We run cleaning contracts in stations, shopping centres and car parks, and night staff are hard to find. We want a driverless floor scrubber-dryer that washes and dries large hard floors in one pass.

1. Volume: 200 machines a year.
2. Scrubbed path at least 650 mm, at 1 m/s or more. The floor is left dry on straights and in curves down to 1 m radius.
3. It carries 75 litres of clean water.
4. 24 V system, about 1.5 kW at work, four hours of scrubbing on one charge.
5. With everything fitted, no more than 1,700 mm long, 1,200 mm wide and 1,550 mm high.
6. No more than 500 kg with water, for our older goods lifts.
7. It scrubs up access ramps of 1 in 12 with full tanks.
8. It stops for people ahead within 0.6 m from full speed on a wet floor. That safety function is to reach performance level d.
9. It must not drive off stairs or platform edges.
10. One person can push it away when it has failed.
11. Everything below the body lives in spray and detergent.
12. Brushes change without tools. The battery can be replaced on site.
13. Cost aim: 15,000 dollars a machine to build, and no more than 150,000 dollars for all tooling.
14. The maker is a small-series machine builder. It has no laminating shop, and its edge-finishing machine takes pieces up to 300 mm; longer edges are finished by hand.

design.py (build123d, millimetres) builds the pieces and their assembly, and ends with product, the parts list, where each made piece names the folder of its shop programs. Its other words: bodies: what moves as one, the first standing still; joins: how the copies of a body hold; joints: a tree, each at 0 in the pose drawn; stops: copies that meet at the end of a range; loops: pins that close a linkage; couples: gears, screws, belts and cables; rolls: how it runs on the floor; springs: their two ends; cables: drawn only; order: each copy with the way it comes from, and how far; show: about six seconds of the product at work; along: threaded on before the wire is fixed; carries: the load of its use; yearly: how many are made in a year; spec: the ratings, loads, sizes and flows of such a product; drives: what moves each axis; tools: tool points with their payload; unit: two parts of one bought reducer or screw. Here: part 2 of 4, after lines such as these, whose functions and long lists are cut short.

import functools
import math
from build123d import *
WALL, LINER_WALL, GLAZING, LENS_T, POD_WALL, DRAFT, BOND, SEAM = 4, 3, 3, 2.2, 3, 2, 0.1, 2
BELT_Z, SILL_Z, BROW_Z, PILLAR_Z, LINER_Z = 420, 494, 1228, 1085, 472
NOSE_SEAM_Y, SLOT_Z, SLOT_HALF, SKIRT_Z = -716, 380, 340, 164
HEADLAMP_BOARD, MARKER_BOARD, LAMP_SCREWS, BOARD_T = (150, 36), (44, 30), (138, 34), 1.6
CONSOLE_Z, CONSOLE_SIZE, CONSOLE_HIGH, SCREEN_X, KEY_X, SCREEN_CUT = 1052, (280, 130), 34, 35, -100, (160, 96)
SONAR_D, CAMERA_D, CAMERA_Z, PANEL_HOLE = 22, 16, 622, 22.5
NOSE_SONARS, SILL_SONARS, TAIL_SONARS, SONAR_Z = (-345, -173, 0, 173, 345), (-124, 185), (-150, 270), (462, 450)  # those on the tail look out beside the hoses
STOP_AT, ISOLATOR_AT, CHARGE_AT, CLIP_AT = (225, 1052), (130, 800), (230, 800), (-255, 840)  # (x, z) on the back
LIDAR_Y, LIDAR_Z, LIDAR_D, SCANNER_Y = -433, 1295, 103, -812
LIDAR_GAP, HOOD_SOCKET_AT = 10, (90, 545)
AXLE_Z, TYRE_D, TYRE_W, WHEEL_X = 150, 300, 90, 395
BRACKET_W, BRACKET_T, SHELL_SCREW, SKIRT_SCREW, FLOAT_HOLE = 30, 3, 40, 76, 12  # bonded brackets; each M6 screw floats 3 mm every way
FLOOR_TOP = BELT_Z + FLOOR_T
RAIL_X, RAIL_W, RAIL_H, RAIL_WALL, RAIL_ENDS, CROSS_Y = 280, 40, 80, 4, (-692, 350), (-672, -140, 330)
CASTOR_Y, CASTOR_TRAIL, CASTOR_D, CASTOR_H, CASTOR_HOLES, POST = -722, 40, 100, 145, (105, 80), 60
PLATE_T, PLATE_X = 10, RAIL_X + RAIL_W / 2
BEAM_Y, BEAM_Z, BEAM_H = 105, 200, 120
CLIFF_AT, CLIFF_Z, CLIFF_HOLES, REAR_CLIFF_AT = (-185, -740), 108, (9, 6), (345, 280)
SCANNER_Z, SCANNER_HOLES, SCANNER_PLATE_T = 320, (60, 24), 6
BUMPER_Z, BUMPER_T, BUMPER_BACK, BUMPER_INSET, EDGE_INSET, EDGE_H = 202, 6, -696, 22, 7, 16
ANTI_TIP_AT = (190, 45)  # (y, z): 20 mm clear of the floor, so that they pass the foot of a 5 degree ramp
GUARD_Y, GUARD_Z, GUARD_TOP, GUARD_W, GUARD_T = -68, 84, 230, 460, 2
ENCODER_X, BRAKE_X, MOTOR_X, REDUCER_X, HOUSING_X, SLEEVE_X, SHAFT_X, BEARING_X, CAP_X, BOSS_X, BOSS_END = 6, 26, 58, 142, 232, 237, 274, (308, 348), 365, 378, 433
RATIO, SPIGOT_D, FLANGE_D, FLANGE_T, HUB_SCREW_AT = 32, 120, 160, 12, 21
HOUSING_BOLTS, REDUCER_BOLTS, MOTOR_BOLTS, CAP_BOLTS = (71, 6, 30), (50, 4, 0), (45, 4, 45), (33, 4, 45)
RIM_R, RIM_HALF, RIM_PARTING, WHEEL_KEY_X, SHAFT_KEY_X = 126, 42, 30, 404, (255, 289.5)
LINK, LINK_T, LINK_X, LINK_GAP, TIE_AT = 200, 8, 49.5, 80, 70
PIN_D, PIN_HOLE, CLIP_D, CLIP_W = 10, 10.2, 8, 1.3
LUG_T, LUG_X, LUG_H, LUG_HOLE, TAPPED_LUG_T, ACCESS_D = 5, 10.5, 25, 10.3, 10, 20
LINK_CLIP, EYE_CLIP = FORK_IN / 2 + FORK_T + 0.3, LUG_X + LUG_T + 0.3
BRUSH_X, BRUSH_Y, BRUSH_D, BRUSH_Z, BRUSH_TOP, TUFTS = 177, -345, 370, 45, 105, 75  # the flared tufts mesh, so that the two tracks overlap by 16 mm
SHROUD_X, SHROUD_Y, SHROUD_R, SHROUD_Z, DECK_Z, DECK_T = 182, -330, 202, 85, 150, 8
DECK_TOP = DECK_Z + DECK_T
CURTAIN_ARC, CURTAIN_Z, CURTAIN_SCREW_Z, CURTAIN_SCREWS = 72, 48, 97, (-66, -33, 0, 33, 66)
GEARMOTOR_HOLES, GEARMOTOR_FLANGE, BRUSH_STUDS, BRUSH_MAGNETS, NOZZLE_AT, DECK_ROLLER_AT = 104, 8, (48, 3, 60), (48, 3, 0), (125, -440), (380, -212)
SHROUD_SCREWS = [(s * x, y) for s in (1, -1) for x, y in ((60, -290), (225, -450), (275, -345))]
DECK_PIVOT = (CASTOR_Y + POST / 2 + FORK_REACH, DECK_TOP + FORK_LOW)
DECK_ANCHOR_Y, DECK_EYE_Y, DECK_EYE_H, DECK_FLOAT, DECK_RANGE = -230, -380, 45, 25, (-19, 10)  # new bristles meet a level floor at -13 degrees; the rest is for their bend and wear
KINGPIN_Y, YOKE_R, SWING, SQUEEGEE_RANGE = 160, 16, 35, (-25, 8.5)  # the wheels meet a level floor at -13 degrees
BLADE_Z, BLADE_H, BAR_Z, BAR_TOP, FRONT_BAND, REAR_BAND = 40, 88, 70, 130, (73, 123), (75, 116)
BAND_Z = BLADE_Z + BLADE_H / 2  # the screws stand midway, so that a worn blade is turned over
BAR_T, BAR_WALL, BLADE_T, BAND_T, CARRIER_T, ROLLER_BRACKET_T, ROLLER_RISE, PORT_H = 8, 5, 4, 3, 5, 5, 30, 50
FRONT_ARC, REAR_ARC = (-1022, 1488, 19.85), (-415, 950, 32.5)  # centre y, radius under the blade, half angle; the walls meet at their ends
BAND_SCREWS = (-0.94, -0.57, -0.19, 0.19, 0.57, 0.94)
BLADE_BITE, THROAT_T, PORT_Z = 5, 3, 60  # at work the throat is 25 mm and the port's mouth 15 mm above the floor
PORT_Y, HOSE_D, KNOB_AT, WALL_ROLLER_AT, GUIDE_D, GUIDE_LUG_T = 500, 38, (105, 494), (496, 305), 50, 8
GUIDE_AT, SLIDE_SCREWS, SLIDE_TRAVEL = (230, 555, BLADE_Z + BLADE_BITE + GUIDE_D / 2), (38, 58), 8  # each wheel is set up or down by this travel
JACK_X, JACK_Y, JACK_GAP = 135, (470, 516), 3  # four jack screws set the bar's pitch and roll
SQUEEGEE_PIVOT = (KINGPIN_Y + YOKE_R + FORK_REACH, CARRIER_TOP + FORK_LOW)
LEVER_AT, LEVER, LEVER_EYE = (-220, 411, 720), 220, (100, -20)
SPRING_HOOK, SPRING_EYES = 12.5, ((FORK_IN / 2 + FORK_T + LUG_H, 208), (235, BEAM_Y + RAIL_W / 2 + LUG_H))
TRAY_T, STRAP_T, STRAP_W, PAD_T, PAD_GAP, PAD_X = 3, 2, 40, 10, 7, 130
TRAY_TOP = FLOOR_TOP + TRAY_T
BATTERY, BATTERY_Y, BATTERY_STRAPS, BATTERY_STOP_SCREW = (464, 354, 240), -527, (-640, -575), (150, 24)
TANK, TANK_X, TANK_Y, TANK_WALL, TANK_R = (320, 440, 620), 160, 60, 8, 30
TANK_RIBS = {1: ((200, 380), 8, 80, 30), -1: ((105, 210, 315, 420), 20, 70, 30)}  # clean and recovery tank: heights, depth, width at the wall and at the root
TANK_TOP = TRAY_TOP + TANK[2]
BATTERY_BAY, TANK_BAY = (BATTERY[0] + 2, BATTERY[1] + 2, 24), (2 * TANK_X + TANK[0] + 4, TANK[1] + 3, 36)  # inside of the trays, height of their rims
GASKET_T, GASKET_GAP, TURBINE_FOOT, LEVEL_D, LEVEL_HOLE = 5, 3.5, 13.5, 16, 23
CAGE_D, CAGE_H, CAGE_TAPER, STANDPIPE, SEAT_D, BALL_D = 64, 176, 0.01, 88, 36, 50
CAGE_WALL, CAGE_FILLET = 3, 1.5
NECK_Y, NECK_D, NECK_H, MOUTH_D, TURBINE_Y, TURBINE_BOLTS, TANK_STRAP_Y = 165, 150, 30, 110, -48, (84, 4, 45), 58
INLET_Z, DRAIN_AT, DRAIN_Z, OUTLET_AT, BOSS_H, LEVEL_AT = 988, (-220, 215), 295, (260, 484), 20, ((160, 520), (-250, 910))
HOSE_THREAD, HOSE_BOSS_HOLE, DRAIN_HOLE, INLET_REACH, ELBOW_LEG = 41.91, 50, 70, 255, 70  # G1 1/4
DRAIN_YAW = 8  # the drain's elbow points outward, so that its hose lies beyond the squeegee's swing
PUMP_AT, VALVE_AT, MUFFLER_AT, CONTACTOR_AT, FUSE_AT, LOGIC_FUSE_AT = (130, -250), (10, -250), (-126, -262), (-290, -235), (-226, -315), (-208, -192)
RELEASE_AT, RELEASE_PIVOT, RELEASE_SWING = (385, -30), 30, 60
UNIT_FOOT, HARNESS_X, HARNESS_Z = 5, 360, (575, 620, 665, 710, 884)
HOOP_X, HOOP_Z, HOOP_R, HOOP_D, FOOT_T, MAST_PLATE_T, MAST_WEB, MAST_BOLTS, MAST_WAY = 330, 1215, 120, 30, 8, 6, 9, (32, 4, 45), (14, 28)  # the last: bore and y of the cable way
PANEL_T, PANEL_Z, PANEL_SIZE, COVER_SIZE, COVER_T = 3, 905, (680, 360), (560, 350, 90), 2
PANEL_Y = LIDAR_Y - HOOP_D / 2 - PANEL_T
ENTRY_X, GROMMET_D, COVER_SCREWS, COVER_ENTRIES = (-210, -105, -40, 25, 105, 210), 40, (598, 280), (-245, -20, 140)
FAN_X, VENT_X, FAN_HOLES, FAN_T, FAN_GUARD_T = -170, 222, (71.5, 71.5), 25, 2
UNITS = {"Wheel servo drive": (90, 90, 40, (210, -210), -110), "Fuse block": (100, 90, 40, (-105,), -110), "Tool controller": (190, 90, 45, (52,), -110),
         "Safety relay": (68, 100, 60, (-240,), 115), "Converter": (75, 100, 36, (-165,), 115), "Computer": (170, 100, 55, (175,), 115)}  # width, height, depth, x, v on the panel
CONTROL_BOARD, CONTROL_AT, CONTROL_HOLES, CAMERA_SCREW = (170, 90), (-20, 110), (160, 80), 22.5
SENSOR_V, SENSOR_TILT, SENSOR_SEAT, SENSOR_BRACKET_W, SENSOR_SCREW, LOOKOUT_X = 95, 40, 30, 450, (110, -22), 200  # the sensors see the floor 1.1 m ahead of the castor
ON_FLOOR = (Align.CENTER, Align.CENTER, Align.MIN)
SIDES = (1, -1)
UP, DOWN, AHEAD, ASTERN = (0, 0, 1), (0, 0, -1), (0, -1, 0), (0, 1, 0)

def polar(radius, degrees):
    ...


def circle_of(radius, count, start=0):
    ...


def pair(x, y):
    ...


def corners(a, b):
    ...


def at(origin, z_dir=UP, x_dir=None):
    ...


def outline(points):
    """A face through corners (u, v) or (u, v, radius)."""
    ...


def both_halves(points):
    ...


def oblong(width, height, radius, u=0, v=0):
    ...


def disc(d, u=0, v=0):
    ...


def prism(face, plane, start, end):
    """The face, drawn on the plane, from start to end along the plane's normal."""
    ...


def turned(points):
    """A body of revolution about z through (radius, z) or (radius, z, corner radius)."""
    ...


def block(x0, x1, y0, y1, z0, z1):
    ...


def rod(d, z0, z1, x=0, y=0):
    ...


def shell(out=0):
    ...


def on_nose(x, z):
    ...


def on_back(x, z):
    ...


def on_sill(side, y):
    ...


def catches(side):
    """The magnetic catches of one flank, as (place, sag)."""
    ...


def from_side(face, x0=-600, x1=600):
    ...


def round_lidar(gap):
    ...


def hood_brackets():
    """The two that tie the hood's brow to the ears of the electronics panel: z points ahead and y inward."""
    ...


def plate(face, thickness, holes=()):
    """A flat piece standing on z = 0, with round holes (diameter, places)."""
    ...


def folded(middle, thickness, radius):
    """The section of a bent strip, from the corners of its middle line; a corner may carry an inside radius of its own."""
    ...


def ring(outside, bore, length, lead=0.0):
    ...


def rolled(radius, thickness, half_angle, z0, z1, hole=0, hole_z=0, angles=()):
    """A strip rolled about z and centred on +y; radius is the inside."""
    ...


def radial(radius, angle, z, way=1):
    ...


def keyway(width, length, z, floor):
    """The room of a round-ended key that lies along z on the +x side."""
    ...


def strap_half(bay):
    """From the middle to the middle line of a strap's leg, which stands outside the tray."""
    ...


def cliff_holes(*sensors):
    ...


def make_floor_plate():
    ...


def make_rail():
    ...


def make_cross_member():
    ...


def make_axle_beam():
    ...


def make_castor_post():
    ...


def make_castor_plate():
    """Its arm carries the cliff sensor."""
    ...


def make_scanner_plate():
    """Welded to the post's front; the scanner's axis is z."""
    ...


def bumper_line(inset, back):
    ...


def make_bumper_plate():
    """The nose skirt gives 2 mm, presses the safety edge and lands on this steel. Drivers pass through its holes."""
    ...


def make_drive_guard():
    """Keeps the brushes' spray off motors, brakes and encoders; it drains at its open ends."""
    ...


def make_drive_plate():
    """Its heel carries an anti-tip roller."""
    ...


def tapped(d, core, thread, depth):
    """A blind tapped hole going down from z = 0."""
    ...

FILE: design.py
def make_bush():
    """The flange stands on z = 0."""
    with BuildPart() as p:
        add(turned([(PIN_HOLE / 2, -LINK_T), (6.5, -LINK_T), (7.03, 1 - LINK_T), (7.03, 0), (10, 0), (10, 2), (PIN_HOLE / 2, 2)]))
    return p.part


def pin(clip):
    with BuildPart() as p:
        Cylinder(PIN_D / 2, 2 * (clip + 4.4))
        chamfer(p.edges().filter_by(GeomType.CIRCLE), 0.8)
        add([rod(PIN_D + 2, z, z + CLIP_W) - rod(CLIP_D, z, z + CLIP_W) for z in (clip, -clip - CLIP_W)], mode=Mode.SUBTRACT)  # DIN 6799 grooves
    return p.part


def make_link_pin():
    return pin(LINK_CLIP)


def make_eye_pin():
    return pin(EYE_CLIP)


def make_yoke_tube():
    return ring(2 * YOKE_R, 14, 2 * (LINK_X + LINK_T), 0.5)


def make_lever():
    (x, y), end = LEVER_EYE, LEVER + 15
    edge = outline([(-15, -15, 15), (x - 30, -15, 10), (x, y - 18, 12), (x + 30, -15, 10), (end, -15, 15), (end, 15, 15), (-15, 15, 15)])
    return plate(edge, LUG_T, [(LUG_HOLE, [(0, 0), LEVER_EYE, (LEVER, 0)])])


def make_rope_spool():
    """Keeps the rope's lower eye in the middle of its link pin, and takes the bending off the pin."""
    with BuildPart() as p:
        add(turned([(r, z) for z, r in both_halves([(LINK_X - 0.4, PIN_HOLE / 2), (LINK_X - 0.4, 9.5), (LINK_X - 0.9, 10), (2.5, 10), (2.5, 7.5)])]))
    return p.part


def make_rope_anchor():
    with BuildPart() as p:
        add(turned([(r, z) for z, r in both_halves([(LUG_X + 3, 0), (LUG_X + 3, 5), (LUG_X, 5), (LUG_X, 9), (2.5, 9), (2.5, 6)])]))
    return p.part


def spring_ends(side):
    return [Vector(side * x, y, BEAM_Z) for x, y in SPRING_EYES]


def make_centring_spring():  # the coil; a hook at each end hangs in a lug
    return ring(16, 13, round(math.dist(*SPRING_EYES)) - 2 * SPRING_HOOK)


# ======== Brush deck

def gearmotor_bolts():
    return [(s * BRUSH_X + x, BRUSH_Y + y) for s in SIDES for x, y in corners(GEARMOTOR_HOLES, GEARMOTOR_HOLES)]


def make_deck_plate():
    x, y = DECK_ROLLER_AT
    edge = outline(both_halves([(245, -478, 40), (305, -400, 60), (305, -312, 40), (x + 26, y, 17), (x, y + 26, 17), (295, -268, 40)]))
    return plate(edge, DECK_T, [(60.3, pair(BRUSH_X, BRUSH_Y)), (8, gearmotor_bolts() + pair(x, y)), (6, SHROUD_SCREWS), (10, pair(*NOZZLE_AT))])


def shroud_body(out, low):
    """An oval dome with 3 degrees of draft, about the shroud's middle."""
    radius = lambda z: SHROUD_R + out - (z - CURTAIN_SCREW_Z) * math.tan(math.radians(3))
    side = [(radius(low), low), (radius(DECK_Z + out), DECK_Z + out, 42 + out)]
    end = Solid.revolve(Plane.YZ * outline([(0, low), *side, (0, DECK_Z + out)]), 180, Axis.Z).moved(Pos(-SHROUD_X, 0))
    return from_side(outline(both_halves(side)), -SHROUD_X, SHROUD_X).fuse(end, end.rotate(Axis.Z, 180))


def shroud_holes():
    return [(d, [(x, y - SHROUD_Y) for x, y in places]) for d, places in ((64, pair(BRUSH_X, BRUSH_Y)), (6.6, SHROUD_SCREWS), (14, pair(*NOZZLE_AT) + gearmotor_bolts()))]


def make_brush_shroud():
    with BuildPart() as p:
        add(shroud_body(0, SHROUD_Z))
        add(shroud_body(-WALL, SHROUD_Z - 1), mode=Mode.SUBTRACT)
        for d, places in shroud_holes():
            with Locations(*[(x, y, DECK_Z) for x, y in places]):
                Hole(d / 2)
        add([place * rod(4.5, -8, 2) for place in curtain_holes()], mode=Mode.SUBTRACT)
    return p.part


def curtain_holes():
    return [Pos(s * SHROUD_X, 0) * radial(SHROUD_R, a - 90 * s, CURTAIN_SCREW_Z) for s in SIDES for a in CURTAIN_SCREWS]


def make_curtain():
    return rolled(SHROUD_R, 3, CURTAIN_ARC, CURTAIN_Z, CURTAIN_SCREW_Z + 10, 4.5, CURTAIN_SCREW_Z, CURTAIN_SCREWS)


def make_curtain_band():
    return rolled(SHROUD_R + 3, 1.5, CURTAIN_ARC, CURTAIN_SCREW_Z - 9, CURTAIN_SCREW_Z + 9, 4.5, CURTAIN_SCREW_Z, CURTAIN_SCREWS)


def make_brush_driver():
    """The brush bears on z = 0. Three studs drive it and three magnets hold it, so it pulls off by hand."""
    with BuildPart() as p:
        add(turned([(10.5, -4), (24.4, -4), (24.9, -3.5), (24.9, 0), (60, 0), (60, 10), (22, 10), (22, 36), (21, 37), (10.5, 37), (10, 36.5), (10, -3.5)]))
        add(block(0, 12.8, -3, 3, -4, 37), mode=Mode.SUBTRACT)  # DIN 6885 keyway
        with Locations(*circle_of(*BRUSH_STUDS)):
            Hole(3)
        with Locations(*circle_of(*BRUSH_MAGNETS)):
            Hole(5)
    return p.part


def roller(d, width, hub):
    r = d / 2
    with BuildPart() as p:
        add(turned([(PIN_HOLE / 2, 0), (r, 0, width / 5), (r, width, width / 5), *([(11, width), (11, width + hub)] if hub else []), (PIN_HOLE / 2, width + hub)]))
    return p.part


def make_guide_wheel():
    return roller(GUIDE_D, 19.6, 0)


def make_wall_roller():
    return roller(75, 44, 5.6)


# ======== Squeegee

def band_angles(arc):
    return [arc[2] * f for f in BAND_SCREWS]


def jack_screws():
    return [xy for y in JACK_Y for xy in pair(JACK_X, y)]


def make_carrier():
    """Two knobs in its slots draw the bar up against the four jack screws."""
    (x, y), front, side, back = KNOB_AT, SQUEEGEE_PIVOT[0] + LINK - 25, JACK_X + 13, JACK_Y[1] + 12
    edge = outline(both_halves([(78, front, 10), (side, JACK_Y[0] - 14, 20), (side, back, 8), (x + 4.5, back, 3), (x + 4.5, y - 4.5, 4.4), (x - 4.5, y - 4.5, 4.4), (x - 4.5, back, 3),
                                (27, back, 5), (27, PORT_Y - 27, 26)]))
    return plate(edge, CARRIER_T, [(6, jack_screws())])


def make_bar_top():
    (front_y, front_r, front_a), (rear_y, rear_r, rear_a) = FRONT_ARC, REAR_ARC
    front = [Vector(0, front_y) + Vector(*polar(front_r, 90 + a)) for a in (-front_a, 0, front_a)]
    rear = [Vector(0, rear_y) + Vector(*polar(rear_r, 90 + a)) for a in (-rear_a, 0, rear_a)]
    with BuildSketch() as s:
        with BuildLine():
            ThreePointArc(*front)
            ThreePointArc(*rear)
            Line(front[0], rear[0])
            Line(front[2], rear[2])
        make_face()
    return plate(s.sketch, BAR_T, [(HOSE_D + 0.2, [(0, PORT_Y)]), (8, pair(*KNOB_AT))])


def make_bar_throat():
    """Closes the bar between the walls' lower edges, so that the air runs fast and close over the water."""
    room = (disc(2 * (REAR_ARC[1] - BAR_WALL), 0, REAR_ARC[0]) - disc(2 * (FRONT_ARC[1] + BAR_WALL), 0, FRONT_ARC[0])) & oblong(980, 400, 5, 0, PORT_Y)
    return plate(room.face(), THROAT_T, [(HOSE_D + 0.2, [(0, PORT_Y)])])  # weld fills the two tips


def make_front_wall():
    return rolled(FRONT_ARC[1], BAR_WALL, FRONT_ARC[2], BAR_Z, BAR_TOP - BAR_T, 5, BAND_Z, band_angles(FRONT_ARC))


def make_rear_wall():
    return rolled(REAR_ARC[1] - BAR_WALL, BAR_WALL, REAR_ARC[2], BAR_Z, BAR_TOP - BAR_T, 5, BAND_Z, band_angles(REAR_ARC))


def make_front_blade():
    """Notches in both edges let the water in."""
    with BuildPart() as p:
        add(rolled(FRONT_ARC[1] - BLADE_T, BLADE_T, FRONT_ARC[2], BLADE_Z, BLADE_Z + BLADE_H, 5.5, BAND_Z, band_angles(FRONT_ARC)))
        add([radial(FRONT_ARC[1], 5 * k - 17.5, z) * block(-13, 13, -4, 4, -BLADE_T - 1, 1) for k in range(8) for z in (BLADE_Z, BLADE_Z + BLADE_H)], mode=Mode.SUBTRACT)
    return p.part


def make_rear_blade():
    """It stands its bite below the guide wheels, and bends by that on the floor. Its tips run out beyond the bar."""
    with BuildPart() as p:
        add(rolled(REAR_ARC[1], BLADE_T, REAR_ARC[2] + 1.5, BLADE_Z, BLADE_Z + BLADE_H, 5.5, BAND_Z, band_angles(REAR_ARC)))
        add([radial(REAR_ARC[1], s * (REAR_ARC[2] + 0.75), BLADE_Z) * prism(outline([(4, -14 * s), (BLADE_H + 1, 12 * s), (BLADE_H + 1, -14 * s)]), Plane.XY, -2, BLADE_T + 2) for s in SIDES], mode=Mode.SUBTRACT)
    return p.part


def make_front_band():
    return rolled(FRONT_ARC[1] - BLADE_T - BAND_T, BAND_T, FRONT_ARC[2], *FRONT_BAND, 5.5, BAND_Z, band_angles(FRONT_ARC))


def make_rear_band():
    return rolled(REAR_ARC[1] + BLADE_T, BAND_T, REAR_ARC[2], *REAR_BAND, 5.5, BAND_Z, band_angles(REAR_ARC))


def make_suction_port():
    """A dip tube through the bar."""
    return ring(HOSE_D, HOSE_D - 4, BAR_TOP + PORT_H - PORT_Z, 0.5)


def make_roller_bracket():
    """The roller's axis is z; the foot is welded on the bar."""
    low, high = ROLLER_BRACKET_T / 2, ROLLER_RISE + ROLLER_BRACKET_T / 2
    with BuildPart() as p:
        extrude(Plane.YZ * folded([(-18, high), (62, high), (62, low), (100, low)], ROLLER_BRACKET_T, ROLLER_BRACKET_T), 20, both=True)
        Hole(4.2)
    return p.part


def make_wheel_lug():
    """The guide wheel's axis is z; the slide's screws run in the slot."""
    top, (low, high) = BAR_TOP - GUIDE_AT[2], SLIDE_SCREWS
    edge = outline([(-100, top), (-15, top, 8), (-15, SLIDE_TRAVEL + 10, 6), (15, SLIDE_TRAVEL + 10, 6), (15, top + 22, 15), (-100, top + 22, 12)])
    return plate(edge - oblong(6.6, high - low + 2 * SLIDE_TRAVEL + 6.6, 3.3, 0, (low + high) / 2), GUIDE_LUG_T)


def make_wheel_slide():
    """Carries a guide wheel; two screws clamp it to the lug at the height that gives the blade its bite."""
    return plate(oblong(26, SLIDE_SCREWS[1] + 26, 13, 0, SLIDE_SCREWS[1] / 2), GUIDE_LUG_T, [(8, [(0, 0)]), (6, [(0, v) for v in SLIDE_SCREWS])])


# ======== Tanks

def tank_body(side, out):
    """The recovery tank's deep ribs bear the turbine's full vacuum; out moves the surface outward."""
    (width, length, height), (ribs, depth, wide, root) = TANK, TANK_RIBS[side]
    spread = -out * math.tan(math.atan2(depth, (wide - root) / 2) / 2)
    levels = [(-out, 0), *((z - dz, step) for z in ribs for dz, step in both_halves([(wide / 2 + spread, 0), (root / 2 + spread, depth)])), (height + out, 0)]
    neck, top = NECK_D / 2 + out, height + out
    with BuildPart() as p:
        loft([Plane.XY.offset(z) * oblong(width + 2 * (out - step), length + 2 * (out - step), TANK_R + 10 + out - step) for z, step in levels], ruled=True)
        for radius, heights in ((12 + out, [z for z, step in levels[1:-1] if not step]), (8 - out, [z for z, step in levels if step]), (TANK_R + out, (-out, top))):
            fillet([e for e in p.edges() if any(abs((e @ 0).Z - z) + abs((e @ 1).Z - z) < 0.01 for z in heights)], radius)
        add(turned([(0, top - 2), (neck + 7 - out, top - 2), (neck + 7 - out, top), (neck, top, 6 - out), (neck, top + NECK_H, 10 + out), (0, top + NECK_H)]).moved(Pos(0, NECK_Y - TANK_Y)))
    return p.part


def tank_ports(side):
    """Drilled ports as (point on the wall, way in, diameter): bosses, level seal and turbine inserts."""
    front = lambda x, z: (x - side * TANK_X, -TANK[1] / 2, z - TRAY_TOP)
    if side > 0:
        return [(front(*OUTLET_AT), ASTERN, 25), (front(*LEVEL_AT[0]), ASTERN, LEVEL_HOLE)]
    return [(front(*LEVEL_AT[1]), ASTERN, LEVEL_HOLE), ((0, TANK[1] / 2, INLET_Z - TRAY_TOP), AHEAD, HOSE_BOSS_HOLE), ((DRAIN_AT[0] + TANK_X, DRAIN_AT[1] - TANK_Y, 0), UP, HOSE_BOSS_HOLE),
            *(((x, TURBINE_Y - TANK_Y + y, TANK[2]), DOWN, 6) for x, y in circle_of(*TURBINE_BOLTS))]


def tank_mouths(side):
    return [(NECK_Y - TANK_Y, TANK[2] + NECK_H, MOUTH_D), (TURBINE_Y - TANK_Y, TANK[2], 66)][:1 if side > 0 else 2]


def tank(side):
    with BuildPart() as p:
        add(tank_body(side, 0))
        add(tank_body(side, -TANK_WALL), mode=Mode.SUBTRACT)
        add([rod(d, z - TANK_WALL - 3, z + 1, 0, y) for y, z, d in tank_mouths(side)], mode=Mode.SUBTRACT)
        add([at(point, way) * rod(d, -1, 10) for point, way, d in tank_ports(side)], mode=Mode.SUBTRACT)
    return p.part


def make_clean_tank():
    return tank(1)


def make_recovery_tank():
    return tank(-1)


def make_tank_lid():
    """Its plug enters the mouth; the suction draws it onto its gasket."""
    plug = MOUTH_D / 2 - 0.5
    with BuildPart() as p:
        add(turned([(0, -10), (plug - 2, -10), (plug, -8), (plug, 0), (NECK_D / 2, 0), (NECK_D / 2, 8), (NECK_D / 2 - 2, 10), (0, 10)]))
    return p.part


def make_filler_lid():
    """Vented, so that the pump can draw."""
    with BuildPart() as p:
        add(make_tank_lid())
        Hole(2)
    return p.part


def make_lid_gasket():
    return ring(130, MOUTH_D - 1, GASKET_T)


def cage_side(out, z):
    """A point (radius, z) of the tapered tube, moved outward by out."""
    return CAGE_D / 2 + out + CAGE_TAPER * z, z


def cage_cone(out, top, low):
    return turned([(0, top), cage_side(out, top), cage_side(out, low), (0, low)])


def cage_windows(low):
    """None faces aft, toward the inlet."""
    window = from_side(outline(both_halves([(9, low), (7, -STANDPIPE - 4, CAGE_FILLET)])), 24, 40)
    return [window.rotate(Axis.Z, 22.5 - 45 * k) for k in range(6)]


def cage_room():
    """The standpipe's bore, from its rounded mouth down through the seat."""
    seat, mouth = CAGE_WALL - STANDPIPE, CAGE_D / 2 + CAGE_WALL
    return turned([(0, CAGE_WALL + 1), (mouth, CAGE_WALL + 1), (mouth, CAGE_WALL), (*cage_side(-CAGE_WALL, CAGE_WALL), CAGE_WALL + CAGE_FILLET), (*cage_side(-CAGE_WALL, seat), CAGE_FILLET),
                   (SEAT_D / 2 + 0.2, seat), (SEAT_D / 2, -STANDPIPE), (0, -STANDPIPE)])


def cage_outside():
    """The ball's guide and the windows run out through the bottom."""
    root = CAGE_D / 2 + CAGE_WALL
    tube = turned([(0, CAGE_WALL), (root, CAGE_WALL), (root, 0), (*cage_side(0, 0), CAGE_FILLET), cage_side(0, -CAGE_H), (BALL_D / 2 + 2.9, -CAGE_H), (BALL_D / 2 + 2, -STANDPIPE, CAGE_FILLET), (0, -STANDPIPE)])
    foot = turned([(2.75, 1), (8.2, 1), (8.2, 0), (6.5, 0, CAGE_FILLET), (6.3, -GASKET_GAP), (2.85, -GASKET_GAP), (2.75, 0)])  # the feet set the gasket's squeeze
    bolts = circle_of(*TURBINE_BOLTS)
    return plate(oblong(136, 136, 9), CAGE_WALL, [(5.5, bolts)]) + [Pos(*xy) * foot for xy in bolts] + tube - cage_windows(-CAGE_H - 1)


def make_float_cage():
    """The ball rises with the water and shuts the seat at the standpipe's foot."""
    outside = cage_outside()
    with BuildPart() as p:
        add(outside)
        add(cage_room(), mode=Mode.SUBTRACT)
    return p.part


def make_turbine_gasket():
    return ring(98, 34, GASKET_T)


def make_cage_gasket():
    return ring(98, CAGE_D + 2 * CAGE_FILLET, GASKET_T)


# ======== Hoop and electronics box

def make_hoop():
    with BuildPart() as p:
        with BuildLine(Plane.XZ):
            FilletPolyline(*both_halves([(HOOP_X, 0), (HOOP_X, HOOP_Z - FLOOR_TOP - FOOT_T)]), radius=HOOP_R)
        with BuildSketch(), Locations((HOOP_X, 0)):
            Circle(HOOP_D / 2)
            Circle(HOOP_D / 2 - 3, mode=Mode.SUBTRACT)
        sweep()
    return p.part


def make_hoop_foot():
    return plate(oblong(50, 130, 10), FOOT_T, [(9, [(0, 50), (0, -50)]), (10, [(0, 0)])])


def make_mast_plate():
    return plate(oblong(80, 80, 10), MAST_PLATE_T, [(5.5, circle_of(*MAST_BOLTS)), (MAST_WAY[0], [(0, MAST_WAY[1])])])


def make_mast_bush():
    """Pushed into the plate from below, it keeps the lidar's cable off the cut edge."""
    r = MAST_WAY[0] / 2
    return solid(turned([(r - 1, -1.5), (r + 1.5, -1.5), (r + 1.5, 0), (r + 0.05, 0), (r + 0.05, MAST_PLATE_T), (r - 1, MAST_PLATE_T)]))


def make_mast():
    """Its head is flush with the lidar, so that the roof's seal bears all round."""
    height, r = LIDAR_Z - HOOP_Z - HOOP_D / 2 - MAST_PLATE_T, LIDAR_D / 2
    with BuildPart() as p:
        add(turned([(10, 0), (39, 0), (40, 1), (40, 30), (r, 30), (r, height - 0.5), (r - 0.5, height), (3.3, height), (3.3, height - MAST_WEB), (10, height - MAST_WEB)]))
        add([tapped(5, 4.2, 12, 16).moved(at((*xy, 0), DOWN)) for xy in circle_of(*MAST_BOLTS)], mode=Mode.SUBTRACT)
        with Locations((0, MAST_WAY[1])):
            Hole(MAST_WAY[0] / 2)
    return p.part


def unit_holes(name):
    width, height = UNITS[name][:2]
    return [(s * (width / 2 - 12), s * (height / 2 - 12)) for s in SIDES]


def unit_screws():
    return [(x + u, v + w) for name, (_, _, _, xs, v) in UNITS.items() for x in xs for u, w in unit_holes(name)]


def board_posts():
    return [(CONTROL_AT[0] + x, CONTROL_AT[1] + y) for x, y in corners(*CONTROL_HOLES)]


def fan_screws():
    return [(FAN_X + x, y) for x, y in corners(*FAN_HOLES)]


def sensor_screws():
    return pair(SENSOR_SCREW[0], SENSOR_V + SENSOR_SCREW[1])


def make_electronics_panel():
    """Its two ears hold the hood's brow."""
    screw = hood_brackets()[0].from_local_coords((0, SHELL_SCREW, 0))
    u, v, x, y = round(screw.X), round(screw.Z) - PANEL_Z, PANEL_SIZE[0] / 2, PANEL_SIZE[1] / 2
    edge = outline(both_halves([(x, -y, 12), (x, v - 40, 12), (u + 15, v - 15, 12), (u + 15, y, 12)]))
    return plate(edge, PANEL_T, [(GROMMET_D, [(x, 0) for x in ENTRY_X]), (4.5, unit_screws()), (4.2, board_posts()), (6.4, corners(*COVER_SCREWS)), (FLOAT_HOLE, pair(u, v))])


def sensor_seat():
    """The sensor bracket's leaning face, in its own coordinates: z looks ahead and down."""
    return Pos(0, 0, BRACKET_T / 2) * Rot(SENSOR_TILT, 0, 0) * Pos(0, SENSOR_SEAT, BRACKET_T / 2)


def lookout_holes():
    return [(x, -y) for x, y in cliff_holes(*pair(LOOKOUT_X, 0))]


def make_sensor_bracket():
    """Tips the depth camera and two cliff sensors toward the floor; its flange lies on z = 0."""
    half, (y, z) = BRACKET_T / 2, polar(SENSOR_SEAT + 18, SENSOR_TILT)
    with BuildPart() as p:
        extrude(Plane.YZ * folded([(SENSOR_SCREW[1] - 14, half), (0, half), (y, z + half)], BRACKET_T, 4), SENSOR_BRACKET_W / 2, both=True)
        with Locations(*pair(*SENSOR_SCREW)):
            Hole(2.75)
        with Locations(sensor_seat()), Locations(*pair(CAMERA_SCREW, 0), *lookout_holes()):
            Hole(2.25, BRACKET_T)
    return p.part


def make_electronics_cover():
    (width, height, depth), t = COVER_SIZE, COVER_T
    x, y, top = width / 2 + t / 2, height / 2 + t / 2, depth + t / 2
    with BuildPart() as p:
        extrude(Plane.XZ * folded(both_halves([(x + 28, t / 2), (x, t / 2), (x, top)]), t, t), height / 2 - 3, both=True)
        extrude(Plane.YZ * folded(both_halves([(y, 0.3), (y, top)]), t, t), width / 2 - 3, both=True)
        with Locations(*corners(*COVER_SCREWS)):
            Hole(2.75)
        with Locations(*fan_screws()):
            Hole(2.25)
        with Locations(*sensor_screws()):
            Hole(3.2)
        with Locations(*[(x, 0) for x in COVER_ENTRIES]):
            Hole(GROMMET_D / 2)
        add([slab(6, 74 - 2.2 * k * k, 3, depth - 1, depth + t + 1, middle + 10 * k) for middle in (FAN_X, VENT_X) for k in range(-3, 4)], mode=Mode.SUBTRACT)
    return p.part


def make_control_board():
    return plate(oblong(*CONTROL_BOARD, 3), BOARD_T, [(3.2, corners(*CONTROL_HOLES))])


def make_headlamp_board():
    return plate(oblong(*HEADLAMP_BOARD, 3), BOARD_T, [(3.2, pair(LAMP_SCREWS[0] / 2, 0))])


def make_marker_board():
    return plate(oblong(*MARKER_BOARD, 3), BOARD_T, [(3.2, pair(LAMP_SCREWS[1] / 2, 0))])


# ======== Bought pieces

def solid(*bodies, less=()):
    with BuildPart() as p:
        add(list(bodies))
        if less:
            add(list(less), mode=Mode.SUBTRACT)
    return p.part


def hexagon(flats, z0, z1):
    return prism(outline(circle_of(flats / math.sqrt(3), 6)), Plane.XY, z0, z1)


def slab(width, length, radius, z0, z1, x=0, y=0):
    return prism(oblong(width, length, radius, x, y), Plane.XY, z0, z1)


def shank(d, length):
    return [(d / 2, 0), (d / 2, 0.12 * d - length), (0.38 * d, -length), (0, -length)]


@functools.cache
def cap_screw(d, length):
    head, key = {4: (7, 3), 5: (8.5, 4), 6: (10, 5), 6.35: (9.5, 4.76), 8: (13, 6), 10: (16, 8)}[d]
    return solid(turned([(0, d), (head / 2 - d / 10, d), (head / 2, 0.9 * d), (head / 2, 0), *shank(d, length)]), less=[hexagon(key, 0.45 * d, d)])


@functools.cache
def button_screw(d, length):
    head, key = {4: (7.6, 2.5), 5: (9.5, 3), 6: (10.5, 4), 10: (17.5, 6)}[d]
    return solid(turned([(0, 0.55 * d), (0.4 * d, 0.55 * d), (0.45 * head, 0.22 * d), (head / 2, 0.08 * d), (head / 2, 0), *shank(d, length)]), less=[hexagon(key, 0.15 * d, d)])


@functools.cache
def pan_screw(d, length):
    head, high = 1.87 * d, 0.8 * d
    return solid(turned([(0, high), (0.3 * head, high), (head / 2, high / 2), (head / 2, 0), *shank(d, length)]),
                 less=[block(-d / 2, d / 2, -0.3, 0.3, high / 2, d), block(-0.3, 0.3, -d / 2, d / 2, high / 2, d)])


@functools.cache
def hex_screw(length, collar=0):
    """M6; collar is the thickness of its captive washer."""
    return solid(turned([(0, 0), *shank(6, length - collar)]), hexagon(10, collar, collar + 4), *([rod(22, 0, collar)] if collar else []))


@functools.cache
def shoulder_screw(length):
    """ISO 7379, 10 mm shoulder on M8; the shoulder seats on z = 0."""
    return solid(rod(16, length, length + 7), rod(PIN_D, 0, length), rod(8, -13, 0), less=[hexagon(5, length + 3, length + 7)])


@functools.cache
def lock_nut(d):
    flats, thread, high = {4: (7, 3.2, 5), 8: (13, 6.8, 9.2)}[d]
    return solid(hexagon(flats, 0, thread), rod(0.92 * flats, thread, high), less=[rod(d, 0, high)])


@functools.cache
def m8_nut(high):
    return solid(hexagon(13, 0, high), less=[rod(8, 0, high)])


@functools.cache
def washer(outside, bore, thickness):
    return ring(outside, bore, thickness)


@functools.cache
def key(width, height, length):
    """DIN 6885 A; it lies along z, with its underside at x = 0."""
    return solid(prism(oblong(width, length, width / 2), Plane.YZ, 0, height))


def make_e_clip():
    return solid(rod(16, 0, 1), less=[rod(CLIP_D, 0, 1), block(0, 9, -3.4, 3.4, 0, 1)])


def make_clinch_nut(d=6):
    outside, high, shank_d = {5: (8.7, 2, 6.4), 6: (11, 4, 8.7)}[d]
    return solid(rod(outside, 0, high), rod(shank_d, -0.9, 0), less=[rod(d, -1, high)])


def make_grommet(sheet):
    r = GROMMET_D / 2
    return solid(turned([(r - 2, -2), (r + 3, -2), (r + 3, 0), (r, 0), (r, sheet), (r + 3, sheet), (r + 3, sheet + 2), (r - 2, sheet + 2)]))


def make_encoder():
    length = BRAKE_X - ENCODER_X
    return solid(rod(60, 0, length), block(-8, 8, 25, 42, 2, length - 2), less=[rod(8.4, 6, length)])


def make_brake():
    length = MOTOR_X - BRAKE_X
    return solid(turned([(7.2, 0), (36, 0), (38, 2), (38, 18), (35, 18), (35, 22), (38, 22), (38, length), (7.2, length)]), block(-9, 9, 30, 56, 2, 18))  # the block takes the release cable


def make_motor_stator():
    length = REDUCER_X - MOTOR_X
    body = slab(80, 80, 8, 0, length).cut(*[rod(19, 0, length - 8, *xy) for xy in circle_of(MOTOR_BOLTS[0] + 3, *MOTOR_BOLTS[1:])])
    return solid(body, rod(70, length, length + 3), block(-12, 12, 38, 54, 8, 32),
                 less=[rod(41, 10, length - 12), rod(14.2, 0, length + 3), *(rod(5.5, 0, length, *xy) for xy in circle_of(*MOTOR_BOLTS))])


def make_motor_rotor():
    length = REDUCER_X - MOTOR_X
    return solid(rod(40, 11, length - 13), rod(14, BRAKE_X - MOTOR_X + 1, length + 28), rod(8, ENCODER_X - MOTOR_X + 8, 0), block(4, 9, -2.5, 2.5, length + 8, length + 26))


def make_reducer_case():
    length = HOUSING_X - REDUCER_X
    flange = slab(90, 90, 14, length - 8, length).rotate(Axis.Z, 45)
    return solid(slab(80, 80, 8, 0, 15), rod(78, 15, length - 8), flange, rod(79.95, length, length + 3),
                 less=[rod(70.05, 0, 4), rod(32, 0, 34), rod(62, 34, 70), rod(30.2, 70, length + 3), Plane.XZ * rod(7, 0, 45, 0, HUB_SCREW_AT),
                       *(rod(5, 0, 15, *xy) for xy in circle_of(*MOTOR_BOLTS)), *(rod(6.6, length - 8, length, *xy) for xy in circle_of(*REDUCER_BOLTS))])


def make_reducer_input():
    """Keyed hub, with its set screw's hole, and sun gear."""
    return solid(rod(30, 6, 33), rod(12, 33, 56), less=[rod(14, 6, 29), block(0, 9.3, -2.5, 2.5, 6, 29), Plane.XZ * rod(5, 0, 16, 0, HUB_SCREW_AT)])


def make_reducer_output():
    """Planet carrier and keyed shaft."""
    shoulder = SLEEVE_X - REDUCER_X - 0.5
    return solid(rod(60, 36, 69), rod(30, 69, shoulder), rod(19.98, shoulder, SHAFT_X - REDUCER_X - 1.5), less=[rod(13, 36, 57), keyway(6, 28, SHAFT_KEY_X[0] - REDUCER_X, 6.5)])


def make_castor_top():
    return solid(slab(135, 108, 12, -5, 0), rod(76, -12, -5), rod(16, -22, -12), rod(26, -25, -21.2), less=[rod(11, -5, 0, *xy) for xy in corners(*CASTOR_HOLES)])


def make_castor_fork():
    axle = CASTOR_D / 2 - CASTOR_H
    leg = outline([(-34, -14), (CASTOR_TRAIL - 12, axle - 16, 12), (CASTOR_TRAIL + 17, axle - 12, 12), (34, -14)])
    return solid(rod(76, -21, -12.2), slab(60, 68, 4, -21, -14), from_side(leg, 25, 30), from_side(leg, -30, -25), Plane.YZ * rod(12, -30, 30, CASTOR_TRAIL, axle),
                 *(at((s * 30, CASTOR_TRAIL, axle), (s, 0, 0)) * hexagon(18, 0, 7) for s in SIDES), less=[rod(16.2, -22, -12)])


def make_castor_wheel():
    r = CASTOR_D / 2
    return solid(turned([(z[1], z[0], *z[2:]) for z in both_halves([(24.7, 6.05), (24.7, 14), (14, 18), (14, 34), (21, 38), (21, r, 9)])]))


def make_actuator_case():
    """From the rear eye along z; the motor lies on the +y side."""
    return solid(from_side(oblong(22, 28, 10, 0, 3), -10, 10), slab(42, 78, 14, 16, 48, 0, 18), rod(32, 48, 185), rod(36, 48, 125, 0, 37),
                 less=[rod(20.2, 24, 185), Plane.YZ * rod(PIN_HOLE, -11, 11)])


def make_actuator_rod():
    return solid(rod(20, -178, 11), less=[Plane.YZ * rod(PIN_HOLE, -11, 11)])

def make_gearmotor_case():
    return solid(slab(130, 130, 13, 0, GEARMOTOR_FLANGE), turned([(0, -6), (30, -6), (30, 0), (56, 0), (56, 66, 5), (50, 66), (50, 185), (53, 185), (53, 212, 8), (0, 212)]), block(-16, 16, 45, 66, 140, 176),
                 at((0, 66, 158), ASTERN) * hexagon(20, 0, 16),
                 less=[rod(25.2, -6, 20), rod(82, 20, 50), *(rod(9, 0, 10, *xy) for xy in corners(GEARMOTOR_HOLES, GEARMOTOR_HOLES))])


def make_gearmotor_output():
    shoulder = BRUSH_TOP + 37 - DECK_TOP
    return solid(rod(80, 21, 49), rod(25, shoulder, 21), rod(19.98, shoulder - 39, shoulder), less=[keyway(6, 28, shoulder - 18, 6.5), rod(8, shoulder - 39, shoulder - 19)])


def make_brush():
    """The block's top lies at z = 0; a ring of holes passes the water."""
    r, low = BRUSH_D / 2, BRUSH_Z - BRUSH_TOP
    tufts = Solid.make_loft([Plane.XY.offset(z) * outline([polar(x - 22 * (k % 2), k * 180 / TUFTS) for k in range(2 * TUFTS)]).outer_wire() for z, x in ((low, r), (-20, r - 20))], ruled=True)
    return solid(turned([(25, 0), (r - 18, 0, 4), (r - 18, -20), (25, -20)]), tufts - rod(240, low, -20),
                 less=[rod(116, -2, 0), *(rod(10.4, -20, 0, *xy) for xy in circle_of(*BRUSH_STUDS)), *(rod(22, -20, 0, *xy) for xy in circle_of(106, 12))])


def make_brush_ring():
    return solid(rod(116, -2, 0), less=[rod(50, -2, 0), *(rod(10.4, -2, 0, *xy) for xy in circle_of(*BRUSH_STUDS))])


def make_nozzle():
    return solid(rod(10, -16, 0), hexagon(14, 0, 6), rod(7, 6, 24), less=[rod(5, -16, 24)])


def make_star_knob():
    return solid(rod(8, -20, 0), rod(18, 0, 16), rod(50, 16, 30).cut(*[rod(16, 16, 30, *xy) for xy in circle_of(27, 6)]))


def make_battery():
    """Two shrouded poles, a socket, and two grips in its front."""
    width, length, height = BATTERY
    with BuildPart() as p:
        Box(width, length, height, align=ON_FLOOR)
        fillet(p.edges(), 6)
        add([*(rod(22, height, height + 14, x, 150) for x in (-190, -70)), block(110, 160, 135, 165, height, height + 20)])
        add([prism(oblong(120, 35, 10, s * 120, height - 70), Plane.XZ, length / 2 - 25, length / 2) for s in SIDES], mode=Mode.SUBTRACT)
    return p.part


def make_turbine():
    """Its feet stand on the float cage's flange; the inlet faces down, the outlet ahead."""
    feet = [rod(12, 3, TURBINE_FOOT, *xy).fuse(block(66, TURBINE_BOLTS[0], -5, 5, 7, 12).rotate(Axis.Z, 45 + 90 * k)) for k, xy in enumerate(circle_of(*TURBINE_BOLTS))]
    outlet = at((TANK_X + MUFFLER_AT[0], 0, 42), AHEAD)
    return solid(turned([(0, 3 + GASKET_GAP), (72, 3 + GASKET_GAP, 4), (72, 74, 8), (46, 74), (46, 140), (40, 160), (0, 160)]), *feet, outlet * rod(HOSE_D, 0, 88),
                 less=[rod(40, 6, 20), rod(134, 14, 66), outlet * rod(HOSE_D - 4, 0, 89), *(rod(5.5, 0, TURBINE_FOOT, *xy) for xy in circle_of(*TURBINE_BOLTS))])


def make_float_screen():
    """A cup of gauze that keeps lint out and the ball in; the gauze over the windows is left out"""
    return solid(cage_cone(0.8, 12 - STANDPIPE, -CAGE_H - 0.8), less=[cage_cone(0, 0, -CAGE_H), *cage_windows(4 - CAGE_H)])


def make_level_seal():
    """Drawn free; the switch squeezes it by a sixth."""
    r = LEVEL_HOLE / 2
    bore = r - 1.2 * (r - LEVEL_D / 2)
    return solid(turned([(bore, -TANK_WALL - 3), (r + 1, -TANK_WALL - 3), (r + 1, -TANK_WALL), (r, -TANK_WALL), (r, 0), (r + 5, 0), (r + 5, 4), (bore, 4)]))


def make_roof_seal():
    """Its lips grip the roof's edge, and its bulb presses on lidar and mast."""
    band = (round_lidar(LIDAR_GAP + 2) & shell(BOND + LENS_T)) - shell(-WALL - BOND - LINER_WALL)
    groove = ((round_lidar(LIDAR_GAP + 5) - round_lidar(LIDAR_GAP)) & shell(BOND)) - shell(-WALL - BOND)
    return solid(band, less=[groove, round_lidar(-1)])


def make_safety_edge():
    """Its channel is bonded over the bumper plate's edge."""
    low, back = BUMPER_Z + (BUMPER_T - EDGE_H) / 2, NOSE_SEAM_Y - 4
    strip = (bumper_line(EDGE_INSET, back) - bumper_line(BUMPER_INSET + 6, BUMPER_BACK)).face()
    return solid(prism(strip, Plane.XY, low, low + EDGE_H), less=[prism(bumper_line(BUMPER_INSET, BUMPER_BACK), Plane.XY, BUMPER_Z, BUMPER_Z + BUMPER_T)])


def make_hose_cuff():
    return solid(rod(46, 0, 16), rod(47.6, 3, 12), block(-9, 9, 22, 31, 2, 13), less=[rod(HOSE_D, 0, 16)])


def make_outlet_boss():
    return solid(rod(24.8, -TANK_WALL, 0), rod(40, 0, BOSS_H), less=[rod(18, -TANK_WALL, 5), rod(20.955, 3, BOSS_H)])  # G1/2


def make_hose_boss():
    """Its pilot ends flush with the tank's inside."""
    return solid(rod(HOSE_BOSS_HOLE - 0.2, -TANK_WALL, 0), rod(60, 0, BOSS_H), less=[rod(HOSE_THREAD, -TANK_WALL, BOSS_H)])  # G1 1/4


def elbow(thread, reach, leg, radius):
    """Screwed into a boss along -z; it runs its reach along +z, then turns to +x."""
    with BuildPart() as p:
        with BuildLine(Plane.XZ):
            FilletPolyline((0, 0), (0, reach), (leg, reach), radius=radius)
        with BuildSketch():
            Circle(HOSE_D / 2)
            Circle(HOSE_D / 2 - 2, mode=Mode.SUBTRACT)
        sweep()
        add(rod(HOSE_THREAD, -thread, 0) - rod(HOSE_D - 4, -thread, 0))
    return p.part


def make_hose_elbow():
    return elbow(16, INLET_REACH, ELBOW_LEG, 32)


def make_drain_elbow():
    return elbow(16, TRAY_TOP - BOSS_H - DRAIN_Z, ELBOW_LEG, 32)


def make_inlet_bend():
    """Turns the jet down along the rear wall, where the water falls out of the air."""
    return elbow(11, 26, 26, 22)


def make_hose_clip():
    return solid(block(-12, 12, -10, 10, 0, 14), Plane.XZ * rod(50, -10, 10, 0, 34), less=[Plane.XZ * rod(44, -11, 11, 0, 34), block(-18, 18, -11, 11, 40, 70), rod(4.5, 0, 4), rod(11, 4, 20)])


def make_drain_valve():
    return solid(rod(44, -40, 10), rod(52, 10, 30), less=[rod(34, -40, 0)])


def make_ball_valve():
    """With its strainer bowl; screwed in along -z."""
    return solid(rod(20.955, -13, 0), hexagon(27, 0, 10), rod(30, 10, 46), rod(44, 46, 94), block(-6, 6, 14, 28, 22, 34), block(-8, 8, 28, 32, 22, 75), Plane.YZ * rod(12, -42, 0, 0, 70),
                 less=[rod(13, -13, 80), Plane.YZ * rod(8, -42, 0, 0, 70)])


def make_level_switch():
    r, inside = LEVEL_D / 2, -TANK_WALL - 3
    barb = turned([(0, inside), (r + 0.5, inside), (r - 1, inside - 9), (0, inside - 9)])
    return solid(rod(12, -70, 0), barb, rod(LEVEL_D, inside, 4), hexagon(22, 4, 10), rod(10, 10, 18))


def foot(width, length, u, v):
    return slab(width, length, 6, 0, UNIT_FOOT).cut(*[rod(5.5, 0, UNIT_FOOT, s * u, s * v) for s in SIDES])


def make_pump():
    port = OUTLET_AT[1] - FLOOR_TOP
    return solid(foot(88, 88, 36, 36), rod(76, 4, 78), turned([(0, 78), (31, 78), (31, 175, 6), (0, 175)]), Plane.YZ * rod(12, -55, 55, 0, port), less=[Plane.YZ * rod(8, -55, 55, 0, port)])


def make_solenoid_valve():
    port = OUTLET_AT[1] - FLOOR_TOP
    return solid(foot(68, 62, 27, 24), slab(36, 30, 4, 4, 68), rod(32, 68, 108), Plane.YZ * rod(12, 0, 35, 0, port), *(Plane.XZ * rod(7, 0, 26, s * 8, port) for s in SIDES),
                 less=[Plane.YZ * rod(8, -12, 35, 0, port), *(Plane.XZ * rod(5, 0, 26, s * 8, port) for s in SIDES)])


def make_muffler():
    return solid(foot(92, 92, 38, 38), turned([(0, 4), (40, 4), (40, 170), (19, 190), (19, 215), (0, 215)]), less=[rod(34, 0, 215), rod(72, 10, 165)])


def make_contactor():
    """Rubber boots cover its studs, as those of the fuse holders and the charge relay."""
    return solid(foot(56, 100, 0, 42), slab(52, 62, 8, 4, 72), *(rod(14, 72, 88, 0, s * 17) for s in SIDES))


def make_charge_relay():
    return solid(foot(80, 44, 32, 0), slab(50, 42, 6, 4, 52), *(rod(12, 52, 64, s * 14) for s in SIDES))


def make_release_base():
    """The flanks of its notch stop the lever; pulled ahead, the lever is past centre and the cables' pull keeps it there."""
    half = math.radians(RELEASE_SWING / 2)
    apex = RELEASE_PIVOT - 6 / math.sin(half)
    notch = from_side(outline([(0, apex), *((s * 60 * math.tan(half), apex + 60) for s in SIDES)]), -4.2, 4.2).fuse(Plane.YZ * rod(15, -4.2, 4.2, 0, RELEASE_PIVOT))
    return solid(foot(58, 88, 21, 30), slab(26, 84, 5, 4, 58).cut(notch), Plane.YZ * rod(6, -5, 5, 0, RELEASE_PIVOT))


def make_release_lever():
    """From its pivot along z."""
    return solid(from_side(oblong(12, 86, 6, 0, 37), -4, 4), turned([(0, 70), (10, 70), (10, 160, 6), (0, 160)]), less=[Plane.YZ * rod(6.1, -5, 5)])


def make_fuse_holder():
    return solid(foot(100, 34, 42, 0), slab(66, 30, 4, 4, 30), *(rod(14, 30, 44, s * 22) for s in SIDES))


def make_unit(name):
    """A finned case with a strip of keyed sockets on the side toward the cable entries."""
    width, height, depth, _, v = UNITS[name]
    edge = -math.copysign(height / 2, v)
    grooves = [block(x - 2, x + 2, -height, height, depth - 5, depth) for x in range(10 - width // 2, width // 2 - 6, 10)]
    return solid(slab(width, height, 4, 0, depth), block(6 - width / 2, width / 2 - 6, edge - 8, edge + 8, 12, 36), less=[*grooves, *(rod(4, 0, 9, *xy) for xy in unit_holes(name))])


def make_fan():
    frame = slab(80, 80, 4, 0, FAN_T).cut(rod(76, 0, FAN_T), *[rod(4, 0, FAN_T, *xy) for xy in corners(*FAN_HOLES)])
    return solid(frame, rod(32, 2, FAN_T), block(-39, 39, -2, 2, FAN_T - 3, FAN_T), block(-2, 2, -39, 39, FAN_T - 3, FAN_T))


def make_fan_guard():
    rings = [rod(d + 4, 0, FAN_GUARD_T) - rod(d, 0, FAN_GUARD_T) for d in (10, 26, 42, 58)]
    return solid(slab(80, 80, 4, 0, FAN_GUARD_T) - rod(74, 0, FAN_GUARD_T), block(-39, 39, -1, 1, 0, FAN_GUARD_T), block(-1, 1, -39, 39, 0, FAN_GUARD_T), *rings,
                 less=[rod(10, 0, FAN_GUARD_T), *(rod(4.5, 0, FAN_GUARD_T, *xy) for xy in corners(*FAN_HOLES))])


def make_harness_clip():
    """Its split arrowhead snaps through the strap."""
    reach, grip = HARNESS_X - strap_half(TANK_BAY) - STRAP_T / 2, STRAP_T + 0.1
    arrowhead = turned([(0, 0), (3.1, 0), (3.1, -grip), (3.7, -grip), (2.6, -7), (0, -7)])
    return solid(arrowhead, rod(16, 0, 2), rod(8, 2, reach), Plane.XZ * rod(19, -5, 5, 0, reach), less=[Plane.XZ * rod(14, -6, 6, 0, reach), block(-1.5, 1.5, -9, 9, -7, 10)])


def make_depth_camera():
    return solid(slab(124, 29, 14, 0, 26), less=[*(rod(4, 0, 9, s * CAMERA_SCREW) for s in SIDES), *(rod(12, 24, 26, x) for x in (-47, 0, 47))])


def make_lidar_body():
    r = LIDAR_D / 2
    return solid(turned([(0, 0), (r, 0), (r, 20), (40, 20), (40, 58), (r, 58), (r, 72, 6), (0, 72)]), less=[rod(6.35, 0, 9)])


def make_scanner():
    """Only its head rises into the slot."""
    return solid(slab(80, 76, 8, 0, 53), turned([(0, 53), (28, 53), (28, 66), (25, 96, 4), (0, 96)]), less=[rod(5, 0, 9, *xy) for xy in corners(*SCANNER_HOLES)])


def make_hood_socket():
    return solid(slab(60, 36, 5, 0, 24), rod(23, 24, 36))


def make_hood_plug():
    return solid(turned([(11.5, 0), (14, 0), (14, 20), (12, 22), (12, 44), (7, 52), (0, 52), (0, 12), (11.5, 12)]))


def make_sonar():
    return solid(turned([(0, 2.5), (12.5, 2.5, 1.5), (12.5, 0.1), (SONAR_D / 2 - 0.05, 0.1), (SONAR_D / 2 - 0.05, -8), (8, -9), (8, -22), (0, -22)]))


def make_camera():
    return solid(turned([(0, 1), (5, 1), (6, 2.5), (10, 2.5), (10, 0.1), (CAMERA_D / 2 - 0.05, 0.1), (CAMERA_D / 2 - 0.05, -24), (0, -24)]))


def make_cliff_sensor():
    return solid(slab(28, 24, 3, CLIFF_Z - CASTOR_H, 0), less=[rod(4, -9, 0, *xy) for xy in pair(*CLIFF_HOLES)])


def panel_switch(*head):
    """A 22 mm threaded barrel behind the head."""
    return solid(rod(22, -45, 0.1), rod(30, 0.1, 8), *head)


def make_stop_button():
    return panel_switch(turned([(0, 8), (9, 8), (9, 18), (20, 18), (20, 30, 8), (0, 30)]))


def make_key_switch():
    return panel_switch(block(-1.5, 1.5, -10, 10, 8, 30))


def make_isolator():
    return panel_switch(slab(56, 14, 6, 8, 26))


def make_charge_socket():
    return solid(rod(36, -45, 0.1), rod(50, 0.1, 12), less=[rod(9, -20, 12, s * 8) for s in SIDES])


def make_socket_cap():
    """Drawn free; it stretches over the socket's collar."""
    return solid(turned([(0, 12), (24.3, 12), (24.3, 3), (28, 3), (28, 15, 2), (0, 15)]), slab(16, 20, 4, 12, 15, 0, -30))


def make_screen():
    return solid(slab(SCREEN_CUT[0] + 16, SCREEN_CUT[1] + 16, 6, 0, 4), slab(SCREEN_CUT[0] - 1, SCREEN_CUT[1] - 1, 2, -22, 0))


# ======== Places

AXLES = [at((0, 0, AXLE_Z), (s, 0, 0), (0, s, 0)) for s in SIDES]
ARMS = [(y, z + k * LINK_GAP) for y, z in (DECK_PIVOT, SQUEEGEE_PIVOT) for k in (0, 1)]  # front pivots: deck lower and upper, squeegee lower and upper
ARM_NAMES = ("deck lower arm", "deck upper arm", "squeegee lower arm", "squeegee upper arm")
ACROSS = (1, 0, 0)
DECK_RAM = (Vector(0, DECK_ANCHOR_Y, BELT_Z - LUG_H), Vector(0, DECK_EYE_Y, DECK_TOP + DECK_EYE_H), (-1, 0, 0))  # the case's eye, the rod's eye, their axis
LEVER_RAM = (Vector(LEVER_AT) + Vector(LEVER_EYE[0], 0, LEVER_EYE[1]), Vector(LEVER_AT[0] + LEVER_EYE[0], LEVER_AT[1], FLOOR_TOP + LUG_H), AHEAD)  # motor up, clear of the rope
ROPE_TOP = Vector(LEVER_AT) + Vector(LEVER, 0, 0)
LINK_PINS = [*(at((0, y + run, z), ACROSS, UP) for run in (0, LINK) for y, z in ARMS), at((0, KINGPIN_Y, BEAM_Z), UP, AHEAD)]
EYE_PINS = [at(DECK_RAM[1], ACROSS, AHEAD), *(at(p, AHEAD, DOWN) for p in (LEVER_RAM[1], LEVER_RAM[0], LEVER_AT))]
BRUSHES = [Pos(x, y) for x, y in pair(BRUSH_X, BRUSH_Y)]
CURTAINS = [Pos(s * SHROUD_X, SHROUD_Y) * Rot(0, 0, -90 * s) for s in SIDES]
GUIDES = [at((s * GUIDE_AT[0], *GUIDE_AT[1:]), (s, 0, 0), UP) for s in SIDES]
ANTI_TIPS = [at((s * (PLATE_X + PLATE_T), *ANTI_TIP_AT), (s, 0, 0), UP) for s in SIDES]
DECK_ROLLERS = [at((x, y, DECK_Z), DOWN) for x, y in pair(*DECK_ROLLER_AT)]
WALL_ROLLERS = [at((x, y, BAR_TOP + ROLLER_RISE), DOWN) for x, y in pair(*WALL_ROLLER_AT)]
PANEL = at((0, PANEL_Y, PANEL_Z), AHEAD, ACROSS)
SENSOR_BRACKET = PANEL * Pos(0, SENSOR_V, COVER_SIZE[2] + COVER_T)
LOOKOUT = SENSOR_BRACKET * sensor_seat()
RELEASE = Pos(*RELEASE_AT, FLOOR_TOP + RELEASE_PIVOT)
TURBINE = Pos(-TANK_X, TURBINE_Y, TANK_TOP + GASKET_GAP)
TANK_FRONT, TANK_REAR, MAST_Z = TANK_Y - TANK[1] / 2, TANK_Y + TANK[1] / 2, HOOP_Z + HOOP_D / 2
FLIP = Rot(180, 0, 0)
HOOD_SOCKET = on_nose(*HOOD_SOCKET_AT).offset(-WALL - 0.4).location * FLIP
DRAIN_KNEE, DRAIN_WAY = Vector(*DRAIN_AT, DRAIN_Z), Vector(*polar(1, 90 + DRAIN_YAW))
HOSE_BOSSES = [at((-TANK_X, TANK_REAR, INLET_Z), ASTERN, DOWN), at((*DRAIN_AT, TRAY_TOP), DOWN, DRAIN_WAY)]  # inlet and drain
INLET_Y = TANK_REAR + BOSS_H + INLET_REACH
CUFFS = [at((0, PORT_Y, BAR_TOP + PORT_H), DOWN, (-1, 0, 0)), at((-TANK_X, INLET_Y, INLET_Z - ELBOW_LEG), UP, ACROSS), at(DRAIN_KNEE + DRAIN_WAY * ELBOW_LEG, -DRAIN_WAY, UP),
         TURBINE * at((TANK_X + MUFFLER_AT[0], -88, 42), ASTERN, (-1, 0, 0)), at((*MUFFLER_AT, FLOOR_TOP + 215), DOWN, ACROSS)]  # at the ends of the spigots
HARNESS_CLIPS = [(1, z) for z in HARNESS_Z] + [(-1, z) for z in HARNESS_Z[2:]]


def up(z):
    return Pos(0, 0, z)


def sonar_places():
    """Five on the hood, then round the shell from the left sill to the right."""
    return [*(on_nose(x, SONAR_Z[0]) for x in NOSE_SONARS), *(on_sill(1, y) for y in SILL_SONARS), *(on_back(x, SONAR_Z[1]) for x in TAIL_SONARS[::-1]), *(on_sill(-1, y) for y in SILL_SONARS[::-1])]


def switch_places():
    """Two stop buttons, isolator, key switch."""
    return [*(on_back(s * STOP_AT[0], STOP_AT[1]).location for s in SIDES), on_back(*ISOLATOR_AT).location, on_back(0, CONSOLE_Z).location * Pos(KEY_X, 0, CONSOLE_HIGH - 0.1)]


def catch_places(depth, share_of_sag):
    return [place.location * FLIP * up(depth + share_of_sag * sag) for s in SIDES for place, sag in catches(s)]


def curtain_screws(out, way=1):
    return [c * radial(SHROUD_R + out, a, CURTAIN_SCREW_Z, way) for c in CURTAINS for a in CURTAIN_SCREWS]


def slide_screws(out):
    return [place * Pos(v, 0, -2 * GUIDE_LUG_T - out) * FLIP for place in GUIDES for v in SLIDE_SCREWS]


def unit_places(name):
    return [PANEL * Pos(x, UNITS[name][4]) for x in UNITS[name][3]]


def copies(piece, places):
    return [place * piece for place in places]


if __name__ == "__main__":
    assembly = Compound(children=[
        up(BELT_Z) * make_floor_plate(),  # Floor plate-1
        *copies(make_rail(), [at((s * RAIL_X, RAIL_ENDS[0], BELT_Z - RAIL_H / 2), ASTERN, (-1, 0, 0)) for s in SIDES]),  # Rail
        *copies(make_cross_member(), [at((RAIL_W / 2 - RAIL_X, y, BELT_Z - RAIL_H / 2), ACROSS, ASTERN) for y in CROSS_Y]),  # Cross member
        at((-PLATE_X, BEAM_Y, BEAM_Z), ACROSS, ASTERN) * make_axle_beam(),  # Axle beam-1
        Pos(0, CASTOR_Y, CASTOR_H + PLATE_T) * make_castor_post(),  # Castor post-1
        Pos(0, CASTOR_Y, CASTOR_H) * make_castor_plate(),  # Castor plate-1
        Pos(0, SCANNER_Y, SCANNER_Z - SCANNER_PLATE_T) * make_scanner_plate(),  # Scanner plate-1
        up(BUMPER_Z) * make_bumper_plate(),  # Bumper plate-1
        up(GUARD_Z) * make_drive_guard(),  # Drive guard-1
        *copies(make_drive_plate(), [at((x, 0, AXLE_Z), ACROSS, ASTERN) for x in (PLATE_X, -PLATE_X - PLATE_T)]),  # Drive plate
